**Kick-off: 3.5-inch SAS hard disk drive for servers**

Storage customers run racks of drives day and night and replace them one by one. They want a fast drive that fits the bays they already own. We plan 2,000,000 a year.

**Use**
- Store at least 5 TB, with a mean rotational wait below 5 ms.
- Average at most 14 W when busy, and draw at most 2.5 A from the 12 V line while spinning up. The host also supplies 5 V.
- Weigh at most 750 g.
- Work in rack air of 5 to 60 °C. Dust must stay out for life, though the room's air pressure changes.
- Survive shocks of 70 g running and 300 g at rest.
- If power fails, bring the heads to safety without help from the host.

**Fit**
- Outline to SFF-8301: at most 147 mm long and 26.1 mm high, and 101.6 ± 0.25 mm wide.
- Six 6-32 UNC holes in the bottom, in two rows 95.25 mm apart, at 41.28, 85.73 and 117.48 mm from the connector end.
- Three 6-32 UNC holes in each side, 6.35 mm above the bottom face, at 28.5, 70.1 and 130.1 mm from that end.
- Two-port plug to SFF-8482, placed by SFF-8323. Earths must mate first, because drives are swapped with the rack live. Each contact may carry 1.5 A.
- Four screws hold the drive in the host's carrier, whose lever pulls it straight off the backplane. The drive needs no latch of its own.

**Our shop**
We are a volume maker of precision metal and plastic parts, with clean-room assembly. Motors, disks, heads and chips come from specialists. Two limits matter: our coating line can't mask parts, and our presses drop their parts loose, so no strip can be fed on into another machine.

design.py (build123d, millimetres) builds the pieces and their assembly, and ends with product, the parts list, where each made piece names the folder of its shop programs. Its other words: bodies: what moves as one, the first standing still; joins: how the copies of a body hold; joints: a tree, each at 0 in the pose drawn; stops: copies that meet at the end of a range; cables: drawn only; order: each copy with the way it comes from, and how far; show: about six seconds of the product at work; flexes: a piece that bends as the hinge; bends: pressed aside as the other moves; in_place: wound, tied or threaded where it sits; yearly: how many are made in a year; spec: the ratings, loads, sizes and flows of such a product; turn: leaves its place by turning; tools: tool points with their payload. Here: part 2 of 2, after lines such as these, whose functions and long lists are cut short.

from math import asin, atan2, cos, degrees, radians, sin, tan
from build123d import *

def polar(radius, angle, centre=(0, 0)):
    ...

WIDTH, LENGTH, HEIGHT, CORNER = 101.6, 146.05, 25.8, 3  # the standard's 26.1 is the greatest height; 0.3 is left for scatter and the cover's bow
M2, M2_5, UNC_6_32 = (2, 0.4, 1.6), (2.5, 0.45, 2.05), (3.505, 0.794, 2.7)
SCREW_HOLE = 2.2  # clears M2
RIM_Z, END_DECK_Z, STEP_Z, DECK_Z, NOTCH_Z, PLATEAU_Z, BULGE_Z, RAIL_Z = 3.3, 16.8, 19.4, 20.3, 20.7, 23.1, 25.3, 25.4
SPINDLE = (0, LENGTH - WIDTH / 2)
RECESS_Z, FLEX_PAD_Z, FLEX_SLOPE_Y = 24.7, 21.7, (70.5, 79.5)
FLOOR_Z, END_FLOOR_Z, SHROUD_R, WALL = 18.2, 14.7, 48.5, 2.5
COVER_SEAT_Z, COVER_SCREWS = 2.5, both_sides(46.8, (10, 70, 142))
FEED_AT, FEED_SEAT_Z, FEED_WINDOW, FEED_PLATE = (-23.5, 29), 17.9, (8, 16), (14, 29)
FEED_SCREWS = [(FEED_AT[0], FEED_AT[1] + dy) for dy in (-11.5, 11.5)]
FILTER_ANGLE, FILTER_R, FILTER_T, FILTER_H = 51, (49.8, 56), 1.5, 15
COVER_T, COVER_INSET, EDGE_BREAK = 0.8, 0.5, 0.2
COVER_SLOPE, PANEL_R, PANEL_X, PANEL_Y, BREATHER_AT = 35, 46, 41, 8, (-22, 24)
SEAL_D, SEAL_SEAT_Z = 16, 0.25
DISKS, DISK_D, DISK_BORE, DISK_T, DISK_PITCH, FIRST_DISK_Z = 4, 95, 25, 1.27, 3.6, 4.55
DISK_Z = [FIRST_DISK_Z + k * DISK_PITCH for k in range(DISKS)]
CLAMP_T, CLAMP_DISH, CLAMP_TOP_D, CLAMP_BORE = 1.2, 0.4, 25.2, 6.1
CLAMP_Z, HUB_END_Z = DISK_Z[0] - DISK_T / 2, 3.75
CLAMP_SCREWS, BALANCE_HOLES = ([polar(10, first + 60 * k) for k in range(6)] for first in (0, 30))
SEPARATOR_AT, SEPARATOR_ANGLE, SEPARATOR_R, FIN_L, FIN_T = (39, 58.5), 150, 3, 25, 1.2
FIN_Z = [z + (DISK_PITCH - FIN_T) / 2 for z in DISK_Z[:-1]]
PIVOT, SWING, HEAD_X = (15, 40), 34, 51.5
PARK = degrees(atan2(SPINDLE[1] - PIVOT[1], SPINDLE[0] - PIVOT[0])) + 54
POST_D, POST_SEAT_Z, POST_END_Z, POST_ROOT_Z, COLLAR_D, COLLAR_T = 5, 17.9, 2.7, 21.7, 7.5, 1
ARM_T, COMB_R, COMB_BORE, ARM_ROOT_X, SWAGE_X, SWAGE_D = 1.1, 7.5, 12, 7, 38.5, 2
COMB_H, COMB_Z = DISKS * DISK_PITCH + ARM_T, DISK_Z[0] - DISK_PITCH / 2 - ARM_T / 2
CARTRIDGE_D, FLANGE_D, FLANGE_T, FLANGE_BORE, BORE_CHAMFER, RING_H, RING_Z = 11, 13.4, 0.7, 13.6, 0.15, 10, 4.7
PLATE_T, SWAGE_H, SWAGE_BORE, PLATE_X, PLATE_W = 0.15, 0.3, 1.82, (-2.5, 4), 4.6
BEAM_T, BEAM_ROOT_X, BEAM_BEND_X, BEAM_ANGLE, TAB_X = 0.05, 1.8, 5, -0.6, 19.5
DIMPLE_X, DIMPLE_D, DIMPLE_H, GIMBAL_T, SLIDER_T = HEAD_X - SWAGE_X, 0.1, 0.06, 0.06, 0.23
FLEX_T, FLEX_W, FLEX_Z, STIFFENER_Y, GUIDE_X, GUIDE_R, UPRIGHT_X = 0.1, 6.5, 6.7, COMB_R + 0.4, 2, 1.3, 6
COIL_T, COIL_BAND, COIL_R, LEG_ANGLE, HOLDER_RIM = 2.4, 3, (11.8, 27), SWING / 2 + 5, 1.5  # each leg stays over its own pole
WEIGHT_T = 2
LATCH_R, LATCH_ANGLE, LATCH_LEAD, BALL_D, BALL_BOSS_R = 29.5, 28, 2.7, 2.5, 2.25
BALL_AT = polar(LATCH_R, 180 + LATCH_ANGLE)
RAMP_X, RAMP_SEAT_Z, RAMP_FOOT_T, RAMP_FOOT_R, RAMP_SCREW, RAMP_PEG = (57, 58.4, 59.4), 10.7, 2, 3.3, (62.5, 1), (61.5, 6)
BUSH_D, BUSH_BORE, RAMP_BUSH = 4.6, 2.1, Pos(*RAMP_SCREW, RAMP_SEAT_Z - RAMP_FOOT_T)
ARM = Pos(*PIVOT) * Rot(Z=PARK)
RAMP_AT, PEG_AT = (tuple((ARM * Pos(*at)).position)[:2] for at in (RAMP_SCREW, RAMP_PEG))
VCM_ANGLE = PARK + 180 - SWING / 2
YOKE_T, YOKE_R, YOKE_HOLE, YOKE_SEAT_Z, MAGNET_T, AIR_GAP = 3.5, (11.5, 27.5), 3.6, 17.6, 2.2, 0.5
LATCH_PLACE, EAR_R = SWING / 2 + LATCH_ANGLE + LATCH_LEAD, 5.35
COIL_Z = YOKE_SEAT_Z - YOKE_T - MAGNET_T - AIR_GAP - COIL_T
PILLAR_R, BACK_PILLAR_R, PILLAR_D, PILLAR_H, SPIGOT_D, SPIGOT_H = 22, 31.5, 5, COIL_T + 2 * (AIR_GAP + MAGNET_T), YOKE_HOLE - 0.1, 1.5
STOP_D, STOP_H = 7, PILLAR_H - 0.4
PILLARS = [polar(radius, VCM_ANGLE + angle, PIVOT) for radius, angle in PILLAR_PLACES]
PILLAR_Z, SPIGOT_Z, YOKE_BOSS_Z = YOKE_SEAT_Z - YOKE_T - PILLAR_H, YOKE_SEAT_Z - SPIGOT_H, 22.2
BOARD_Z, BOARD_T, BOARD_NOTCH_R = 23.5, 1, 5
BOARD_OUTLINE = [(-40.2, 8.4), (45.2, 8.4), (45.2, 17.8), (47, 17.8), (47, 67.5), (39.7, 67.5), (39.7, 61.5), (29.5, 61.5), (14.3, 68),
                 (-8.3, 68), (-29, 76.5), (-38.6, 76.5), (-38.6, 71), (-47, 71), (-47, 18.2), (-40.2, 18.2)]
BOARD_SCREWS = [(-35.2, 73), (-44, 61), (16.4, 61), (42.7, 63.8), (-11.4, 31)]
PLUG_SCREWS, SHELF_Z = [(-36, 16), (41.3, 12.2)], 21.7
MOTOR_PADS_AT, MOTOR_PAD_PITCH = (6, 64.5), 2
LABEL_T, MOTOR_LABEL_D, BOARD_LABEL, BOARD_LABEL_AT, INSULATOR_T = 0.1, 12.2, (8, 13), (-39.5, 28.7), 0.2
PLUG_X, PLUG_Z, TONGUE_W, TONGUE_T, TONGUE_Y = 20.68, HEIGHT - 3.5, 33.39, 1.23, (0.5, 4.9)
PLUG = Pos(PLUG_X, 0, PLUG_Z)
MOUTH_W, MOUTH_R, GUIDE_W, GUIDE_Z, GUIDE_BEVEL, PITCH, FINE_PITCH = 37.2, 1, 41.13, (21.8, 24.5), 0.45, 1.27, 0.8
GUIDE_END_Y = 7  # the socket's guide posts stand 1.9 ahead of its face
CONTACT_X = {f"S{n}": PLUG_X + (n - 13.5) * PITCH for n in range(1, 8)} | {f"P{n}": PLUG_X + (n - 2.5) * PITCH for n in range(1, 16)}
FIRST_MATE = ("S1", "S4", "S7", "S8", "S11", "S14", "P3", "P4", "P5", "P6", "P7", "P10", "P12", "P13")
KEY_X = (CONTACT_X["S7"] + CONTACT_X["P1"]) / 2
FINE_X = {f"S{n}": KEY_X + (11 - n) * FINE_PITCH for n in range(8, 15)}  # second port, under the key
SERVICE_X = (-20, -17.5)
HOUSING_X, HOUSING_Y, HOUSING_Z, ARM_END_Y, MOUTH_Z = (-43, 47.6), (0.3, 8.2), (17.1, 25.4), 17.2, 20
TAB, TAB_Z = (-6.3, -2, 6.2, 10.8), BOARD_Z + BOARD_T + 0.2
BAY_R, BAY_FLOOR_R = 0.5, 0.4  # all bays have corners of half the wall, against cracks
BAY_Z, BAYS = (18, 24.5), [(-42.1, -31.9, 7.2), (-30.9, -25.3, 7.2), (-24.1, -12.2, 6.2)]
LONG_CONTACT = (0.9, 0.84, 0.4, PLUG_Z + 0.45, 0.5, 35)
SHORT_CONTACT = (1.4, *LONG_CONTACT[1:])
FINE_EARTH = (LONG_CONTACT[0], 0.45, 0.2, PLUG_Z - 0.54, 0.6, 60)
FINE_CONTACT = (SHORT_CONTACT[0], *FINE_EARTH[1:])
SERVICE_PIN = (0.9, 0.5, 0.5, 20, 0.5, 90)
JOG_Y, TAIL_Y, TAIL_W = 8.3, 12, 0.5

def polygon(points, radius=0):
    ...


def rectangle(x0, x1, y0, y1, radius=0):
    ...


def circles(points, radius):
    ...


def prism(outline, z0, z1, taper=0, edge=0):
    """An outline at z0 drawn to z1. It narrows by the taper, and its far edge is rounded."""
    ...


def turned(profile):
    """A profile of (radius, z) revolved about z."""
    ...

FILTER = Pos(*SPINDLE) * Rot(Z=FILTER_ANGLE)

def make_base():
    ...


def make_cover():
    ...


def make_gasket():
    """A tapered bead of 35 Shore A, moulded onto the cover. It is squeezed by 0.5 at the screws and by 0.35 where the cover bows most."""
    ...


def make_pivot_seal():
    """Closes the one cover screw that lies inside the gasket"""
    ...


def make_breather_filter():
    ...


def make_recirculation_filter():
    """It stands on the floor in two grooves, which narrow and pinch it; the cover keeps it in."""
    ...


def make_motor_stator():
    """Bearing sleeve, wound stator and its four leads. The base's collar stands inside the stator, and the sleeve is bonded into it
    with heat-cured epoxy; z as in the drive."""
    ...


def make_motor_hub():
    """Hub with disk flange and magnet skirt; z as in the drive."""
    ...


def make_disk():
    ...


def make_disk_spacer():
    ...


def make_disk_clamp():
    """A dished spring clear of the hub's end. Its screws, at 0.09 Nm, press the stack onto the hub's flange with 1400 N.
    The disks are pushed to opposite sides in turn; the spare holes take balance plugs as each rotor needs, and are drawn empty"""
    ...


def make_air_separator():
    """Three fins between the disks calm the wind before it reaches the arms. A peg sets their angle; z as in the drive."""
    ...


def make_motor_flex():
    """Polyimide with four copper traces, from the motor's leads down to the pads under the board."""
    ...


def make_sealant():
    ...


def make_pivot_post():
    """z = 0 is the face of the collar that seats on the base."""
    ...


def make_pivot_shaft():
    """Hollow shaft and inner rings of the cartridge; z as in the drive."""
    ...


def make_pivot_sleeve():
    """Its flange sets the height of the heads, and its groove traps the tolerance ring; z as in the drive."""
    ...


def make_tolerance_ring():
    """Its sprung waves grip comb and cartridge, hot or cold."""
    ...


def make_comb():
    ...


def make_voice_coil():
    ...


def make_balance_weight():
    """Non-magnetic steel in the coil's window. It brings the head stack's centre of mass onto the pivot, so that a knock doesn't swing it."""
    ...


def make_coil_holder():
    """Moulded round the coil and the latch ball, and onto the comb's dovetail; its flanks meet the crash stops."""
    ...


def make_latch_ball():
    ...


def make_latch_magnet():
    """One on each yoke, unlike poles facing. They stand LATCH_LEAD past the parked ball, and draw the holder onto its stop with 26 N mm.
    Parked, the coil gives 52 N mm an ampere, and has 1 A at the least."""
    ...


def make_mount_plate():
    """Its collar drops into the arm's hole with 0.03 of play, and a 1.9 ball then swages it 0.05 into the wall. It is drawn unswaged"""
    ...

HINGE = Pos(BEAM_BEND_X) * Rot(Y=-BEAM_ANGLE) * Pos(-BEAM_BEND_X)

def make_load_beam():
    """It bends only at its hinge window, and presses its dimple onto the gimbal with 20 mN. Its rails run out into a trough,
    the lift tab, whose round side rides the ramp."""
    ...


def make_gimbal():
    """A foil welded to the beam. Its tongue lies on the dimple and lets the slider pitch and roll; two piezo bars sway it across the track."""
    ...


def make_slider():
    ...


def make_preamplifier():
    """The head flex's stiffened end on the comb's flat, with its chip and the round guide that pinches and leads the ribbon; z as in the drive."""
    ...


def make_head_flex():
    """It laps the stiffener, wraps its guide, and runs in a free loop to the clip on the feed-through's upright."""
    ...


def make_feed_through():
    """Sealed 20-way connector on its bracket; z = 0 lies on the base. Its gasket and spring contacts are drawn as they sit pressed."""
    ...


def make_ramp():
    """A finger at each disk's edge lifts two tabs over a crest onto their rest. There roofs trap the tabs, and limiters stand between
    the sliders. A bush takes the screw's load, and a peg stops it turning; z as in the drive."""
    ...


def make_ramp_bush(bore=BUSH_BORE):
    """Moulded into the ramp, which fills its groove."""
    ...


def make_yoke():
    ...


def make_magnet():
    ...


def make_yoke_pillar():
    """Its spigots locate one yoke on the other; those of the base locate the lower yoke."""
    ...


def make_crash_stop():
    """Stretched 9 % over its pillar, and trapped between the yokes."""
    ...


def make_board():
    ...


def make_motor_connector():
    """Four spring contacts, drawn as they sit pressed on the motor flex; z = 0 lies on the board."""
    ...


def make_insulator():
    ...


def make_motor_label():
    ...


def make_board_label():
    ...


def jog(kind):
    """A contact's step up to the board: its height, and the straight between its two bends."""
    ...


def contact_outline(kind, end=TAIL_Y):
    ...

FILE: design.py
def contact_path(kind):
    """The middle line of a contact in (y, z), with the blade at z = 0."""
    tip, width, t, z, radius, angle = kind
    with BuildLine() as path:
        blade = Line((0, 0), (JOG_Y, 0))
        up = JernArc(blade @ 1, blade % 1, radius + t / 2, angle)
        step = PolarLine(up @ 1, jog(kind)[1], direction=up % 1)
        over = JernArc(step @ 1, step % 1, radius + t / 2, -angle)
        PolarLine(over @ 1, 4, direction=over % 1)
    return path.wire()

def make_contact(kind):
    """A blade in the housing and a tail soldered to the board."""
    with BuildPart() as p:
        with BuildSketch(Plane.XZ):
            Rectangle(1, kind[2])
        sweep(path=Plane.YZ * contact_path(kind))
        add(prism(polygon(contact_outline(kind)), -1, 5), mode=Mode.INTERSECT)
    return p.part


def make_long_contact():
    return make_contact(LONG_CONTACT)


def make_short_contact():
    return make_contact(SHORT_CONTACT)


def make_fine_earth():
    return make_contact(FINE_EARTH)


def make_fine_contact():
    return make_contact(FINE_CONTACT)


def make_service_pin():
    return make_contact(SERVICE_PIN)


CONTACT_PLACES = {
    LONG_CONTACT: [Pos(x, 0, LONG_CONTACT[3]) for name, x in CONTACT_X.items() if name in FIRST_MATE],
    SHORT_CONTACT: [Pos(x, 0, SHORT_CONTACT[3]) for name, x in CONTACT_X.items() if name not in FIRST_MATE],
    FINE_EARTH: [Pos(x, 0, FINE_EARTH[3]) for name, x in FINE_X.items() if name in FIRST_MATE],
    FINE_CONTACT: [Pos(x, 0, FINE_CONTACT[3]) for name, x in FINE_X.items() if name not in FIRST_MATE],
    SERVICE_PIN: [Pos(x, 0, SERVICE_PIN[3]) for x in SERVICE_X],
}


def all_contacts():
    return [place * contact for kind, places in CONTACT_PLACES.items() for contact in [make_contact(kind)] for place in places]


def housing_openings():
    """What opens to the front: the plug's mouth, its two guide slots with their bevels, and five bays."""
    low, high = BAY_Z
    m0, m1, g0, g1 = PLUG_X - MOUTH_W / 2, PLUG_X + MOUTH_W / 2, PLUG_X - GUIDE_W / 2, PLUG_X + GUIDE_W / 2
    plan = polygon([(m0 - 0.1, -3), (m1 + 0.1, -3), (m1 - 0.05, TONGUE_Y[1]), (m0 + 0.05, TONGUE_Y[1])], MOUTH_R)
    mouth = prism(plan, low, HEIGHT) & Rot(X=90) * prism(rectangle(g0, g1, MOUTH_Z, HEIGHT), -HOUSING_Y[0], -HOUSING_Y[1], 0.6)
    guides = [(g0, m0 + MOUTH_R), (m1 - MOUTH_R, g1)]
    bevels = [Rot(X=90) * prism(rectangle(g0 - GUIDE_BEVEL, g1 + GUIDE_BEVEL, GUIDE_Z[0] - GUIDE_BEVEL, GUIDE_Z[1] + GUIDE_BEVEL), -HOUSING_Y[0], -HOUSING_Y[0] - 1, 30)]
    left = [(-11.3, low), (m0 + 0.5, low), (m0 + 0.5, 19.1), (m0 - 0.9, 19.1), (m0 - 0.9, 20.9), (g0 - 0.9, 20.9), (g0 - 0.9, high), (-11.3, high)]
    right = [(m1 + 0.9, low), (46.7, low), (46.7, high), (g1 + 0.9, high), (g1 + 0.9, 20.9), (m1 + 0.9, 20.9)]
    bays = [(polygon(left, BAY_R), 6.6), (polygon(right, BAY_R), 7.2)] + [(rectangle(x0, x1, low, high, BAY_R), y) for x0, x1, y in BAYS]
    return [mouth, *bevels, *[Rot(X=90) * prism(shape, -HOUSING_Y[0], -y, 0.6, BAY_FLOOR_R) for shape, y in bays],
            *[Rot(X=90) * prism(rectangle(*x, *GUIDE_Z), -HOUSING_Y[0], -GUIDE_END_Y, 0.6) for x in guides]]

def make_connector_housing():
    (x0, x1), (y0, y1), (z0, z1) = HOUSING_X, HOUSING_Y, HOUSING_Z
    (left, _), (right, _) = BOARD_OUTLINE[:2]
    body = [(x0, 0), (x1, 0), (x1, y1), (38, y1), (38, y1 - 0.4), (-2, y1 - 0.4), (-2, y1), (x0, y1)]
    arms = rectangle(x0, left - 0.2, y1 - 1, ARM_END_Y) + rectangle(right + 0.2, x1, y1 - 1, ARM_END_Y)
    with BuildPart() as p:
        # Body and arms, drafted from the parting at the board's underside
        add([prism(polygon(body), BOARD_Z, z0, 0.6), prism(arms, BOARD_Z, DECK_Z + 0.4), prism(polygon(body) + arms, BOARD_Z, z1)])
        split(bisect_by=Plane.XZ.offset(-y0), keep=Keep.BOTTOM)
        # Tab over the board, and shelves under its two screws
        add(prism(rectangle(*TAB, 1), TAB_Z, z1))
        add(prism(rectangle(x0, PLUG_SCREWS[0][0] + 3, y1 - 1, PLUG_SCREWS[0][1] + 2.6, 0.5) + rectangle(38.3, x1, y1 - 1, PLUG_SCREWS[1][1] + 3, 0.5), SHELF_Z, BOARD_Z))
        with Locations(PLUG_SCREWS):
            Hole(SCREW_HOLE / 2)
        add(housing_openings(), mode=Mode.SUBTRACT)
        # Tongue with its lead-in, key and latch bars
        tongue = prism(rectangle(PLUG_X - TONGUE_W / 2, PLUG_X + TONGUE_W / 2, TONGUE_Y[0], TONGUE_Y[1] + 1), PLUG_Z - TONGUE_T / 2, PLUG_Z + TONGUE_T / 2)
        key = prism(rectangle(KEY_X - 2.2, KEY_X + 2.2, TONGUE_Y[0], TONGUE_Y[1] + 1), PLUG_Z, PLUG_Z + 1.7)
        add([tongue, key])
        chamfer(p.edges().filter_by(lambda e: abs(e.center().Y - TONGUE_Y[0]) < 0.01 and abs(e.center().X - PLUG_X) < TONGUE_W / 2 + 0.1), 0.3)
        for x in (8.8, 27.7):
            add(prism(rectangle(x - 4.5, x + 4.5, y0 + 0.3, TONGUE_Y[1] + 1), MOUTH_Z - 0.2, MOUTH_Z + 0.5))
        # Cores under the mouth
        for x in (9, 20.7, 32.4):
            add(prism(rectangle(x - 5.3, x + 5.3, 1.4, 6.5, BAY_R), z0, MOUTH_Z - 1.1, 1, BAY_FLOOR_R), mode=Mode.SUBTRACT)
        add(all_contacts(), mode=Mode.SUBTRACT)
    return Part([PLUG.inverse() * p.solid()])


def make_screw(thread, length, head_d, head_h):
    """A flat-headed screw with a six-lobe recess; the shank points to -z."""
    r = thread[0] / 2
    with BuildPart() as p:
        add(prism(circles([(0, 0)], head_d / 2), 0, head_h, edge=head_h / 2))
        add(turned([(0, 0), (0, -length), (r - 0.25, -length), (r, -length + 0.25), (r, 0)]))
        with BuildSketch(Plane.XY.offset(head_h)):
            Circle(0.85 * r)
            with PolarLocations(0.9 * r, 6):
                Circle(0.3 * r, mode=Mode.SUBTRACT)
        extrude(amount=-head_h - 0.3, mode=Mode.SUBTRACT)
    return p.part


# Screws: thread, length, head diameter, head height
SCREWS = {"Board screw": (M2, 4, 4.5, 0.6), "Connector screw": (M2, 6, 4.5, 0.6), "Cover screw": (M2_5, 5, 4.6, 1.2),
          "Clamp screw": (M2, 5, 3.8, 0.9), "Yoke screw": (M2, 17, 5.5, 1), "Pillar screw": (M2, 15, 3.4, 1.2),
          "Bracket screw": (M2, 5, 4.5, 1), "Separator screw": (M2, 12, 4, 1)}
DOWN = Rot(X=180)
VCM = Pos(*PIVOT) * Rot(Z=VCM_ANGLE)
LATCH = VCM * Pos(*polar(LATCH_R, LATCH_PLACE))
HEADS = [ARM * Pos(SWAGE_X, 0, z + side * (DISK_PITCH - ARM_T) / 2) * Rot(X=90 + 90 * side) for z in DISK_Z for side in (-1, 1)]
GIMBAL = Pos(Z=PLATE_T) * HINGE * Pos(DIMPLE_X, 0, BEAM_T)

if __name__ == "__main__":
    screw = {name: make_screw(*sizes) for name, sizes in SCREWS.items()}
    disk, spacer, yoke, magnet, pillar, stop = make_disk(), make_disk_spacer(), make_yoke(), make_magnet(), make_yoke_pillar(), make_crash_stop()
    plate, beam, gimbal, slider, latch_magnet = make_mount_plate(), make_load_beam(), make_gimbal(), make_slider(), make_latch_magnet()
    long_contact, short_contact, service_pin = make_long_contact(), make_short_contact(), make_service_pin()
    fine_earth, fine_contact = make_fine_earth(), make_fine_contact()
    assembly = Compound(children=[
        Location((0, 0, 0)) * make_base(),  # Base-1
        Location((0, 0, 0)) * make_cover(),  # Cover-1
        Pos(Z=COVER_SEAT_Z) * make_gasket(),  # Gasket-1
        *[Pos(x, y, COVER_SEAT_Z - COVER_T) * DOWN * screw["Cover screw"] for x, y in COVER_SCREWS + [PIVOT]],  # Cover screw
        Pos(*PIVOT, SEAL_SEAT_Z - LABEL_T) * make_pivot_seal(),  # Pivot seal-1
        Pos(*BREATHER_AT, COVER_T) * make_breather_filter(),  # Breather filter-1
        FILTER * Pos(Z=FLOOR_Z - FILTER_H) * make_recirculation_filter(),  # Recirculation filter-1
        Pos(*SPINDLE) * make_motor_stator(),  # Motor stator-1
        Pos(*SPINDLE) * make_motor_hub(),  # Motor hub-1
        Location((0, 0, 0)) * make_motor_flex(),  # Motor flex-1
        Pos(Z=RECESS_Z + 0.12) * make_sealant(),  # Sealant-1
        Pos(*SPINDLE, RECESS_Z) * make_motor_label(),  # Motor label-1
        *[Pos(*SPINDLE, z - DISK_T / 2) * disk for z in DISK_Z],  # Disk
        *[Pos(*SPINDLE, z + DISK_T / 2) * spacer for z in DISK_Z[:-1]],  # Disk spacer
        Pos(*SPINDLE, CLAMP_Z) * DOWN * make_disk_clamp(),  # Disk clamp-1
        *[Pos(*SPINDLE) * Pos(x, y, CLAMP_Z - CLAMP_DISH - CLAMP_T) * DOWN * screw["Clamp screw"] for x, y in CLAMP_SCREWS],  # Clamp screw
        Pos(*SEPARATOR_AT) * Rot(Z=SEPARATOR_ANGLE) * make_air_separator(),  # Air separator-1
        Pos(*SEPARATOR_AT, FIN_Z[0]) * DOWN * screw["Separator screw"],  # Separator screw-1
        Pos(*PIVOT, POST_SEAT_Z) * make_pivot_post(),  # Pivot post-1
        Pos(*PIVOT) * make_pivot_shaft(),  # Pivot shaft-1
        Pos(*PIVOT) * make_pivot_sleeve(),  # Pivot sleeve-1
        Pos(*PIVOT, RING_Z) * make_tolerance_ring(),  # Tolerance ring-1
        ARM * Pos(Z=COMB_Z) * make_comb(),  # Comb-1
        ARM * Pos(Z=COIL_Z) * make_voice_coil(),  # Voice coil-1
        ARM * Pos(Z=COIL_Z) * make_coil_holder(),  # Coil holder-1
        ARM * Pos(Z=COIL_Z + (COIL_T - WEIGHT_T) / 2) * make_balance_weight(),  # Balance weight-1
        ARM * Pos(*BALL_AT, COIL_Z + COIL_T / 2) * make_latch_ball(),  # Latch ball-1
        ARM * make_preamplifier(),  # Preamplifier-1
        *[head * plate for head in HEADS],  # Mount plate
        *[head * Pos(Z=PLATE_T) * beam for head in HEADS],  # Load beam
        *[head * GIMBAL * gimbal for head in HEADS],  # Gimbal
        *[head * GIMBAL * Pos(Z=DIMPLE_H + GIMBAL_T) * slider for head in HEADS],  # Slider
        ARM * make_ramp(),  # Ramp-1
        ARM * RAMP_BUSH * make_ramp_bush(),  # Ramp bush-1
        Pos(*FEED_AT, FEED_SEAT_Z) * make_feed_through(),  # Feed-through-1
        Pos(Z=FLEX_Z) * make_head_flex(),  # Head flex-1
        Pos(*RAMP_AT, RAMP_SEAT_Z - RAMP_FOOT_T) * DOWN * screw["Bracket screw"],  # Bracket screw-1
        *[Pos(x, y, FEED_SEAT_Z - 2) * DOWN * screw["Bracket screw"] for x, y in FEED_SCREWS],  # Bracket screw
        *[VCM * Pos(Z=z) * yoke for z in (YOKE_SEAT_Z - YOKE_T, PILLAR_Z - YOKE_T)],  # Yoke
        *[VCM * Pos(Z=z) * magnet for z in (YOKE_SEAT_Z - YOKE_T - MAGNET_T, PILLAR_Z)],  # Magnet
        *[LATCH * place * latch_magnet for place in (Pos(Z=YOKE_SEAT_Z - YOKE_T) * DOWN, Pos(Z=PILLAR_Z))],  # Latch magnet
        *[Pos(x, y, PILLAR_Z) * pillar for x, y in PILLARS],  # Yoke pillar
        *[Pos(x, y, PILLAR_Z + (PILLAR_H - STOP_H) / 2) * stop for x, y in PILLARS[:2]],  # Crash stop
        *[Pos(x, y, PILLAR_Z - YOKE_T) * DOWN * screw["Yoke screw"] for x, y in PILLARS[:2]],  # Yoke screw
        Pos(*PILLARS[2], PILLAR_Z - SPIGOT_H) * DOWN * screw["Pillar screw"],  # Pillar screw-1
        Pos(Z=DECK_Z) * make_insulator(),  # Insulator-1
        Pos(Z=BOARD_Z) * make_board(),  # Board-1
        Pos(*MOTOR_PADS_AT, BOARD_Z) * make_motor_connector(),  # Motor connector-1
        Pos(*BOARD_LABEL_AT, BOARD_Z + BOARD_T) * make_board_label(),  # Board label-1
        PLUG * make_connector_housing(),  # Connector housing-1
        *[place * long_contact for place in CONTACT_PLACES[LONG_CONTACT]],  # Long contact
        *[place * short_contact for place in CONTACT_PLACES[SHORT_CONTACT]],  # Short contact
        *[place * fine_earth for place in CONTACT_PLACES[FINE_EARTH]],  # Fine earth
        *[place * fine_contact for place in CONTACT_PLACES[FINE_CONTACT]],  # Fine contact
        *[place * service_pin for place in CONTACT_PLACES[SERVICE_PIN]],  # Service pin
        *[Pos(x, y, BOARD_Z + BOARD_T) * screw["Board screw"] for x, y in BOARD_SCREWS],  # Board screw
        *[Pos(x, y, BOARD_Z + BOARD_T) * screw["Connector screw"] for x, y in PLUG_SCREWS],  # Connector screw
    ])


def copies(name, count):
    return [f"{name}-{n}" for n in range(1, count + 1)]


def made(name, material, finish, **more):
    return {name: {"folder": name.lower().replace(" ", "_"), "material": material, "finish": finish, **more}}


def bought(name, what, material, finish, **more):
    return {name: {"bought": what, "material": material, "finish": finish, **more}}


def bought_screw(name, material, finish):
    (d, pitch, _), length = SCREWS[name][:2]
    thread = {"male": True, "d": d, "pitch": pitch, "from": [0, 0, 0], "to": [0, 0, -length]}
    return bought(name, f"six-lobe flat-head screw M{d}x{length} with locking patch", material, finish, threads=[thread])


def arm_wire(d, path):
    """A lead that rides on the actuator; each point is x, y, z and a heading from the arm's axis."""
    return {"d": d, "finish": "copper", "through": [["head stack", list((ARM * Pos(*at)).position), [*polar(1, PARK + heading), 0]] for *at, heading in path]}


def put(names, way, travel=30):
    return {"put": names if isinstance(names, list) else [names], "from": way, "travel": travel}


COVER_SIDE, BOARD_SIDE = [0, 0, -1], [0, 0, 1]
N = range(1, 2 * DISKS + 1)
HEAD_TAIL = [(HEAD_X, 0.35, 1.02, 120), (49.5, 1.8, 1.1, 170), (41, 2.7, 1.55, 174), (26, 4.2, 1.55, 174), (13, 5.5, 1.55, 170), (6.6, STIFFENER_Y, 1.55, 165)]
CONTACTS = copies("Long contact", 11) + copies("Short contact", 11) + copies("Fine earth", 3) + copies("Fine contact", 4) + copies("Service pin", 2)
MOTOR = "spindle motor, three-phase, fluid bearing, 12 V 5 W 7200 rpm"
CARTRIDGE = "flanged pivot cartridge 5 x 12 x 15 with two preloaded ball bearings"

product = {
    "name": "3.5-inch SAS hard disk drive",
    "yearly": 2000000,
    "pieces": {
        **made("Base", "aluminium A380", "#2e2e30 paint"),
        **made("Cover", "stainless steel 304", "stainless steel"),
        **made("Gasket", "rubber EPDM", "black rubber"),
        **made("Disk spacer", "aluminium 6061-T6", "aluminium"),
        **made("Pivot seal", "PET", "#c4c6c8 plastic"),
        **made("Disk clamp", "stainless spring steel 301", "stainless steel"),
        **made("Air separator", "PPS-GF40", "black plastic"),
        **made("Pivot post", "stainless steel 304", "stainless steel"),
        **made("Comb", "aluminium 6061-T6", "aluminium"),
        **made("Coil holder", "PPS-GF40", "#3a342c plastic"),
        **made("Balance weight", "stainless steel 304", "stainless steel"),
        **made("Mount plate", "stainless steel 304", "stainless steel"),
        **made("Load beam", "stainless spring steel 301", "stainless steel", flexible=True),
        **made("Ramp", "acetal (POM)", "#e8952a plastic"),
        **made("Yoke", "steel DC01", "nickel"),
        **made("Yoke pillar", "cold-heading steel C10C", "nickel"),
        **made("Crash stop", "rubber FKM", "black rubber"),
        **made("Board", "FR4", "#4f9448 plastic"),
        **made("Insulator", "PET", "black plastic"),
        **made("Motor label", "PET", "white plastic"),
        **made("Board label", "PET", "white plastic"),
        **made("Connector housing", "PPS-GF40", "#55565c plastic"),
        **made("Long contact", "brass C260", "gold"),  # the blades lie rigid on the tongue; the springs are in the host's socket
        **made("Short contact", "brass C260", "gold"),
        **made("Fine earth", "phosphor bronze", "gold"),
        **made("Fine contact", "phosphor bronze", "gold"),
        **made("Service pin", "brass C260", "gold"),
        **bought("Motor stator", MOTOR, "steel", "steel", grams=22),
        **bought("Motor hub", MOTOR, "stainless steel", "stainless steel", grams=52,
                 threads=[{"male": False, "d": M2[0], "pitch": M2[1], "from": [x, y, HUB_END_Z], "to": [x, y, HUB_END_Z + 4.6]} for x, y in CLAMP_SCREWS]),
        **bought("Motor flex", "flexible circuit, 4 traces", "polyimide", "#e8951a plastic", grams=0.1, flexible=True),
        **bought("Sealant", "epoxy sealant", "epoxy", "#c9a0cf plastic", grams=0.1),
        **bought("Disk", "magnetic platter 95 x 25 x 1.27, 1.5 TB", "aluminium", "chrome", grams=22.6),
        **bought("Pivot shaft", CARTRIDGE, "stainless steel", "stainless steel", grams=3),
        **bought("Pivot sleeve", CARTRIDGE, "stainless steel", "stainless steel", grams=5),
        **bought("Tolerance ring", "tolerance ring 11 x 12 x 10", "stainless spring steel 301", "stainless steel", grams=0.3, flexible=True),
        **bought("Voice coil", "self-bonded voice coil, 210 turns, 8 ohm", "copper", "copper", grams=2.5),
        **bought("Magnet", "two-pole neodymium arc magnet N48, nickel-plated", "neodymium", "nickel", grams=6.2),
        **bought("Latch magnet", "neodymium disc magnet 4 x 2.2, N48", "neodymium", "nickel", grams=0.2),
        "Latch ball": {"bought": "BALL 2.5"},
        **bought("Gimbal", "head flexure with piezo micro-actuator", "stainless steel 304", "stainless steel", grams=0.001, flexible=True),
        **bought("Slider", "read-write head slider 1.24 x 0.7 x 0.23", "ceramic", "black plastic", grams=0.001),
        **bought("Ramp bush", "grooved mould-in compression limiter 2.1 x 4.6 x 2", "stainless steel 303", "stainless steel", grams=0.2),
        **bought("Preamplifier", "8-channel head preamplifier on its flex stiffener, 5 V 0.5 W", "polyimide", "#d98a1e plastic", grams=0.3),
        **bought("Head flex", "flexible ribbon cable, 20 traces", "polyimide", "#d98a1e plastic", grams=0.1, flexible=True),
        **bought("Feed-through", "gasketed 20-way feed-through connector on its bracket", "PPS", "black plastic", grams=3),
        **bought("Motor connector", "4-way spring contact connector, 2 mm pitch, 2 A", "PPS", "black plastic", grams=0.1),
        **bought("Breather filter", "self-adhesive carbon breather filter 18 x 12 x 3", "felt", "white plastic", grams=0.5),
        **bought("Recirculation filter", "fibre recirculation filter pad", "felt", "white plastic", grams=0.05),
        **bought_screw("Board screw", "steel", "zinc steel"),
        **bought_screw("Connector screw", "steel", "brass"),

        **{k: v for name in ("Cover screw", "Clamp screw", "Yoke screw", "Pillar screw", "Bracket screw", "Separator screw")
           for k, v in bought_screw(name, "stainless steel 304", "stainless steel").items()},
    },
    "bodies": {
        "frame": ["Base-1"],
        "disk stack": ["Motor hub-1", "Disk clamp-1", *copies("Disk", DISKS), *copies("Disk spacer", DISKS - 1), *copies("Clamp screw", 6)],
        "head stack": ["Comb-1", "Pivot sleeve-1", "Tolerance ring-1", "Voice coil-1", "Coil holder-1", "Balance weight-1", "Latch ball-1", "Preamplifier-1",
                       *[f"{name}-{n}" for name in ("Mount plate", "Load beam", "Gimbal", "Slider") for n in N]],
    },
    "joins": [
        ["Motor stator-1", "Base-1", "glue"], ["Motor flex-1", "Base-1", "glue"], ["Motor flex-1", "Motor stator-1", "solder"],
        ["Sealant-1", "Motor flex-1", "glue"], ["Motor label-1", "Base-1", "glue"], ["Pivot post-1", "Base-1", "press"],
        ["Pivot sleeve-1", "Tolerance ring-1", "press"], ["Tolerance ring-1", "Comb-1", "press"],
        ["Coil holder-1", "Comb-1", "overmould"], ["Coil holder-1", "Voice coil-1", "overmould"],
        ["Coil holder-1", "Latch ball-1", "overmould"], ["Balance weight-1", "Voice coil-1", "glue"], ["Preamplifier-1", "Comb-1", "glue"],
        *[[f"Mount plate-{n}", "Comb-1", "crimp"] for n in N],  # swaged from within by a ball
        *[[f"Load beam-{n}", f"Mount plate-{n}", "weld"] for n in N],
        *[[f"Gimbal-{n}", f"Load beam-{n}", "weld"] for n in N], *[[f"Slider-{n}", f"Gimbal-{n}", "glue"] for n in N], ["Ramp-1", "Ramp bush-1", "overmould"],
        ["Head flex-1", "Preamplifier-1", "solder"], ["Head flex-1", "Feed-through-1", "solder"],
        ["Magnet-1", "Yoke-1", "glue"], ["Magnet-2", "Yoke-2", "glue"], ["Latch magnet-1", "Yoke-1", "glue"], ["Latch magnet-2", "Yoke-2", "glue"],
        ["Crash stop-1", "Yoke pillar-1", "press"], ["Crash stop-2", "Yoke pillar-2", "press"],
        ["Recirculation filter-1", "Base-1", "press"], ["Breather filter-1", "Cover-1", "glue"], ["Gasket-1", "Cover-1", "overmould"],
        ["Pivot seal-1", "Cover-1", "glue"], ["Insulator-1", "Base-1", "glue"], ["Board label-1", "Board-1", "glue"], ["Motor connector-1", "Board-1", "solder"],
        *[["Connector housing-1", contact, "overmould"] for contact in CONTACTS],
        *[[contact, "Board-1", "solder"] for contact in CONTACTS],
    ],
    "joints": [
        {"name": "spindle", "type": "hinge", "on": "frame", "moves": "disk stack", "at": [*SPINDLE, DISK_Z[1]], "axis": [0, 0, -1]},
        # The arm turns on the cartridge's ball bearings, and the ribbon only bends along with it. The servo holds it over a track;
        # the latch magnets and the ramp's detent hold it parked
        {"name": "seek", "type": "hinge", "on": "frame", "moves": "head stack", "at": [*PIVOT, COIL_Z], "axis": [0, 0, -1], "range": [0, SWING], "flexes": "Head flex-1"},
    ],
    "stops": [{"joint": "seek", "at": 0, "between": ["Coil holder-1", "Crash stop-1"]}, {"joint": "seek", "at": SWING, "between": ["Coil holder-1", "Crash stop-2"]}],
    "cables": [*[arm_wire(0.3, [(-12.5, 5, z, 20), (-6, 6.8, z, 15), (0.2, STIFFENER_Y, z, 0)]) for z in (COIL_Z - 0.1, COIL_Z + COIL_T + 0.1)],
               *[arm_wire(0.15, [(x, y, z + side * dz, heading) for x, y, dz, heading in HEAD_TAIL]) for z in DISK_Z for side in (-1, 1)]],
    "bends": [[f"Load beam-{n}", "Ramp-1"] for n in N],
    "order": [
        {"put": ["Base-1"]},
        put(["Motor stator-1", "Motor hub-1"], COVER_SIDE), put("Pivot post-1", COVER_SIDE),
        put("Motor flex-1", BOARD_SIDE), {"put": ["Sealant-1"], "in_place": "poured"}, put("Motor label-1", BOARD_SIDE),
        {"group": "disks", "steps": [{"put": [f"Disk-{DISKS}"]}, *[put(f"{name}-{n}", COVER_SIDE) for n in range(DISKS - 1, 0, -1) for name in ("Disk spacer", "Disk")]]},
        put(["@disks", "Air separator-1"], COVER_SIDE), put("Disk clamp-1", COVER_SIDE), put(copies("Clamp screw", 6), COVER_SIDE), put("Separator screw-1", COVER_SIDE),
        # The back pillar's screw holds the lower yoke down before the heads and the upper magnet come
        {"group": "lower magnet", "steps": [{"put": ["Yoke-1"]}, put(["Magnet-1", "Latch magnet-1"], COVER_SIDE)]},
        put("@lower magnet", COVER_SIDE), put("Yoke pillar-3", COVER_SIDE), put("Pillar screw-1", COVER_SIDE),
        {"group": "ramp", "steps": [{"put": ["Ramp bush-1"]}, put("Ramp-1", COVER_SIDE)]}, put("@ramp", COVER_SIDE), put("Bracket screw-1", COVER_SIDE),
        {"group": "heads", "steps": [
            {"put": ["Comb-1", "Voice coil-1", "Latch ball-1"]}, put("Coil holder-1", COVER_SIDE),  # moulded round these three
            put("Balance weight-1", COVER_SIDE), put("Preamplifier-1", [*polar(1, PARK + 90), 0]),
            *[step for n in N for step in (
                {"group": f"head {n}", "steps": [{"put": [f"Mount plate-{n}"]}, *[put(f"{name}-{n}", [0, 0, (-1) ** (n + 1)]) for name in ("Load beam", "Gimbal", "Slider")]]},
                {"put": [f"@head {n}"], "path": [[0, 0, 0.5 * (-1) ** (n + 1)], [*polar(20, PARK), 0]]})],
            {"group": "cartridge", "steps": [{"put": ["Pivot shaft-1", "Pivot sleeve-1"]}, put("Tolerance ring-1", COVER_SIDE)]}, put("@cartridge", BOARD_SIDE)]},
        {**put("@heads", COVER_SIDE), "turn": {"at": [*PIVOT, 0], "axis": [0, 0, 1], "angle": 13}},
        # Ribbon and feed-through are soldered to the heads on the bench, and come in with them
        put("Feed-through-1", COVER_SIDE), put(["Bracket screw-2", "Bracket screw-3"], COVER_SIDE), put("Head flex-1", COVER_SIDE),
        *[step for n in (1, 2) for step in (
            {"group": f"stop {n}", "steps": [{"put": [f"Yoke pillar-{n}"]}, put(f"Crash stop-{n}", COVER_SIDE)]}, put(f"@stop {n}", COVER_SIDE))],
        {"group": "upper magnet", "steps": [{"put": ["Yoke-2"]}, put(["Magnet-2", "Latch magnet-2"], BOARD_SIDE)]},
        put("@upper magnet", COVER_SIDE), put(copies("Yoke screw", 2), COVER_SIDE), put("Recirculation filter-1", COVER_SIDE),
        {"group": "lid", "steps": [{"put": ["Cover-1"]}, put(["Gasket-1", "Breather filter-1"], BOARD_SIDE)]},
        put("@lid", COVER_SIDE), put(copies("Cover screw", 7), COVER_SIDE), put("Pivot seal-1", COVER_SIDE), put("Insulator-1", BOARD_SIDE),
        {"group": "electronics", "steps": [{"put": CONTACTS}, put("Connector housing-1", [0, -1, 0]),  # moulded round the contacts
                                           put("Board-1", [0, 1, 0]), put("Motor connector-1", COVER_SIDE), put("Board label-1", BOARD_SIDE)]},
        put("@electronics", BOARD_SIDE), put(copies("Board screw", 5) + copies("Connector screw", 2), BOARD_SIDE),
    ],
    "show": [{"move": {"spindle": 720}, "seconds": 1.2}, {"move": {"spindle": 1800, "seek": SWING - 2}, "seconds": 1.4, "steady": True},
             {"move": {"spindle": 2520, "seek": 10}, "seconds": 1, "steady": True}, {"move": {"spindle": 3240, "seek": 24}, "seconds": 1, "steady": True},
             {"move": {"spindle": 4320, "seek": 0}, "seconds": 1.4}],
    "spec": {"size": [LENGTH, WIDTH, HEIGHT], "grams": 715, "volts": 12, "watts": 12.1, "mates": [["Base-1", "drive 3.5"], ["Connector housing-1", "SFF-8482 plug"]],
             "amps": dict.fromkeys(("Long contact-11", "Short contact-10", "Short contact-11"), 0.7),  # the three 12 V contacts share 2 A at spin-up
             "swap": {"pull": [0, 1, 0], "grip": "Base-1", "tools": True},  # four 6-32 screws hold it in the host's carrier
             "air": {"in": [0, 1, 0], "watts": 12.1, "rise": 15, "m_s": 1.5}},
}
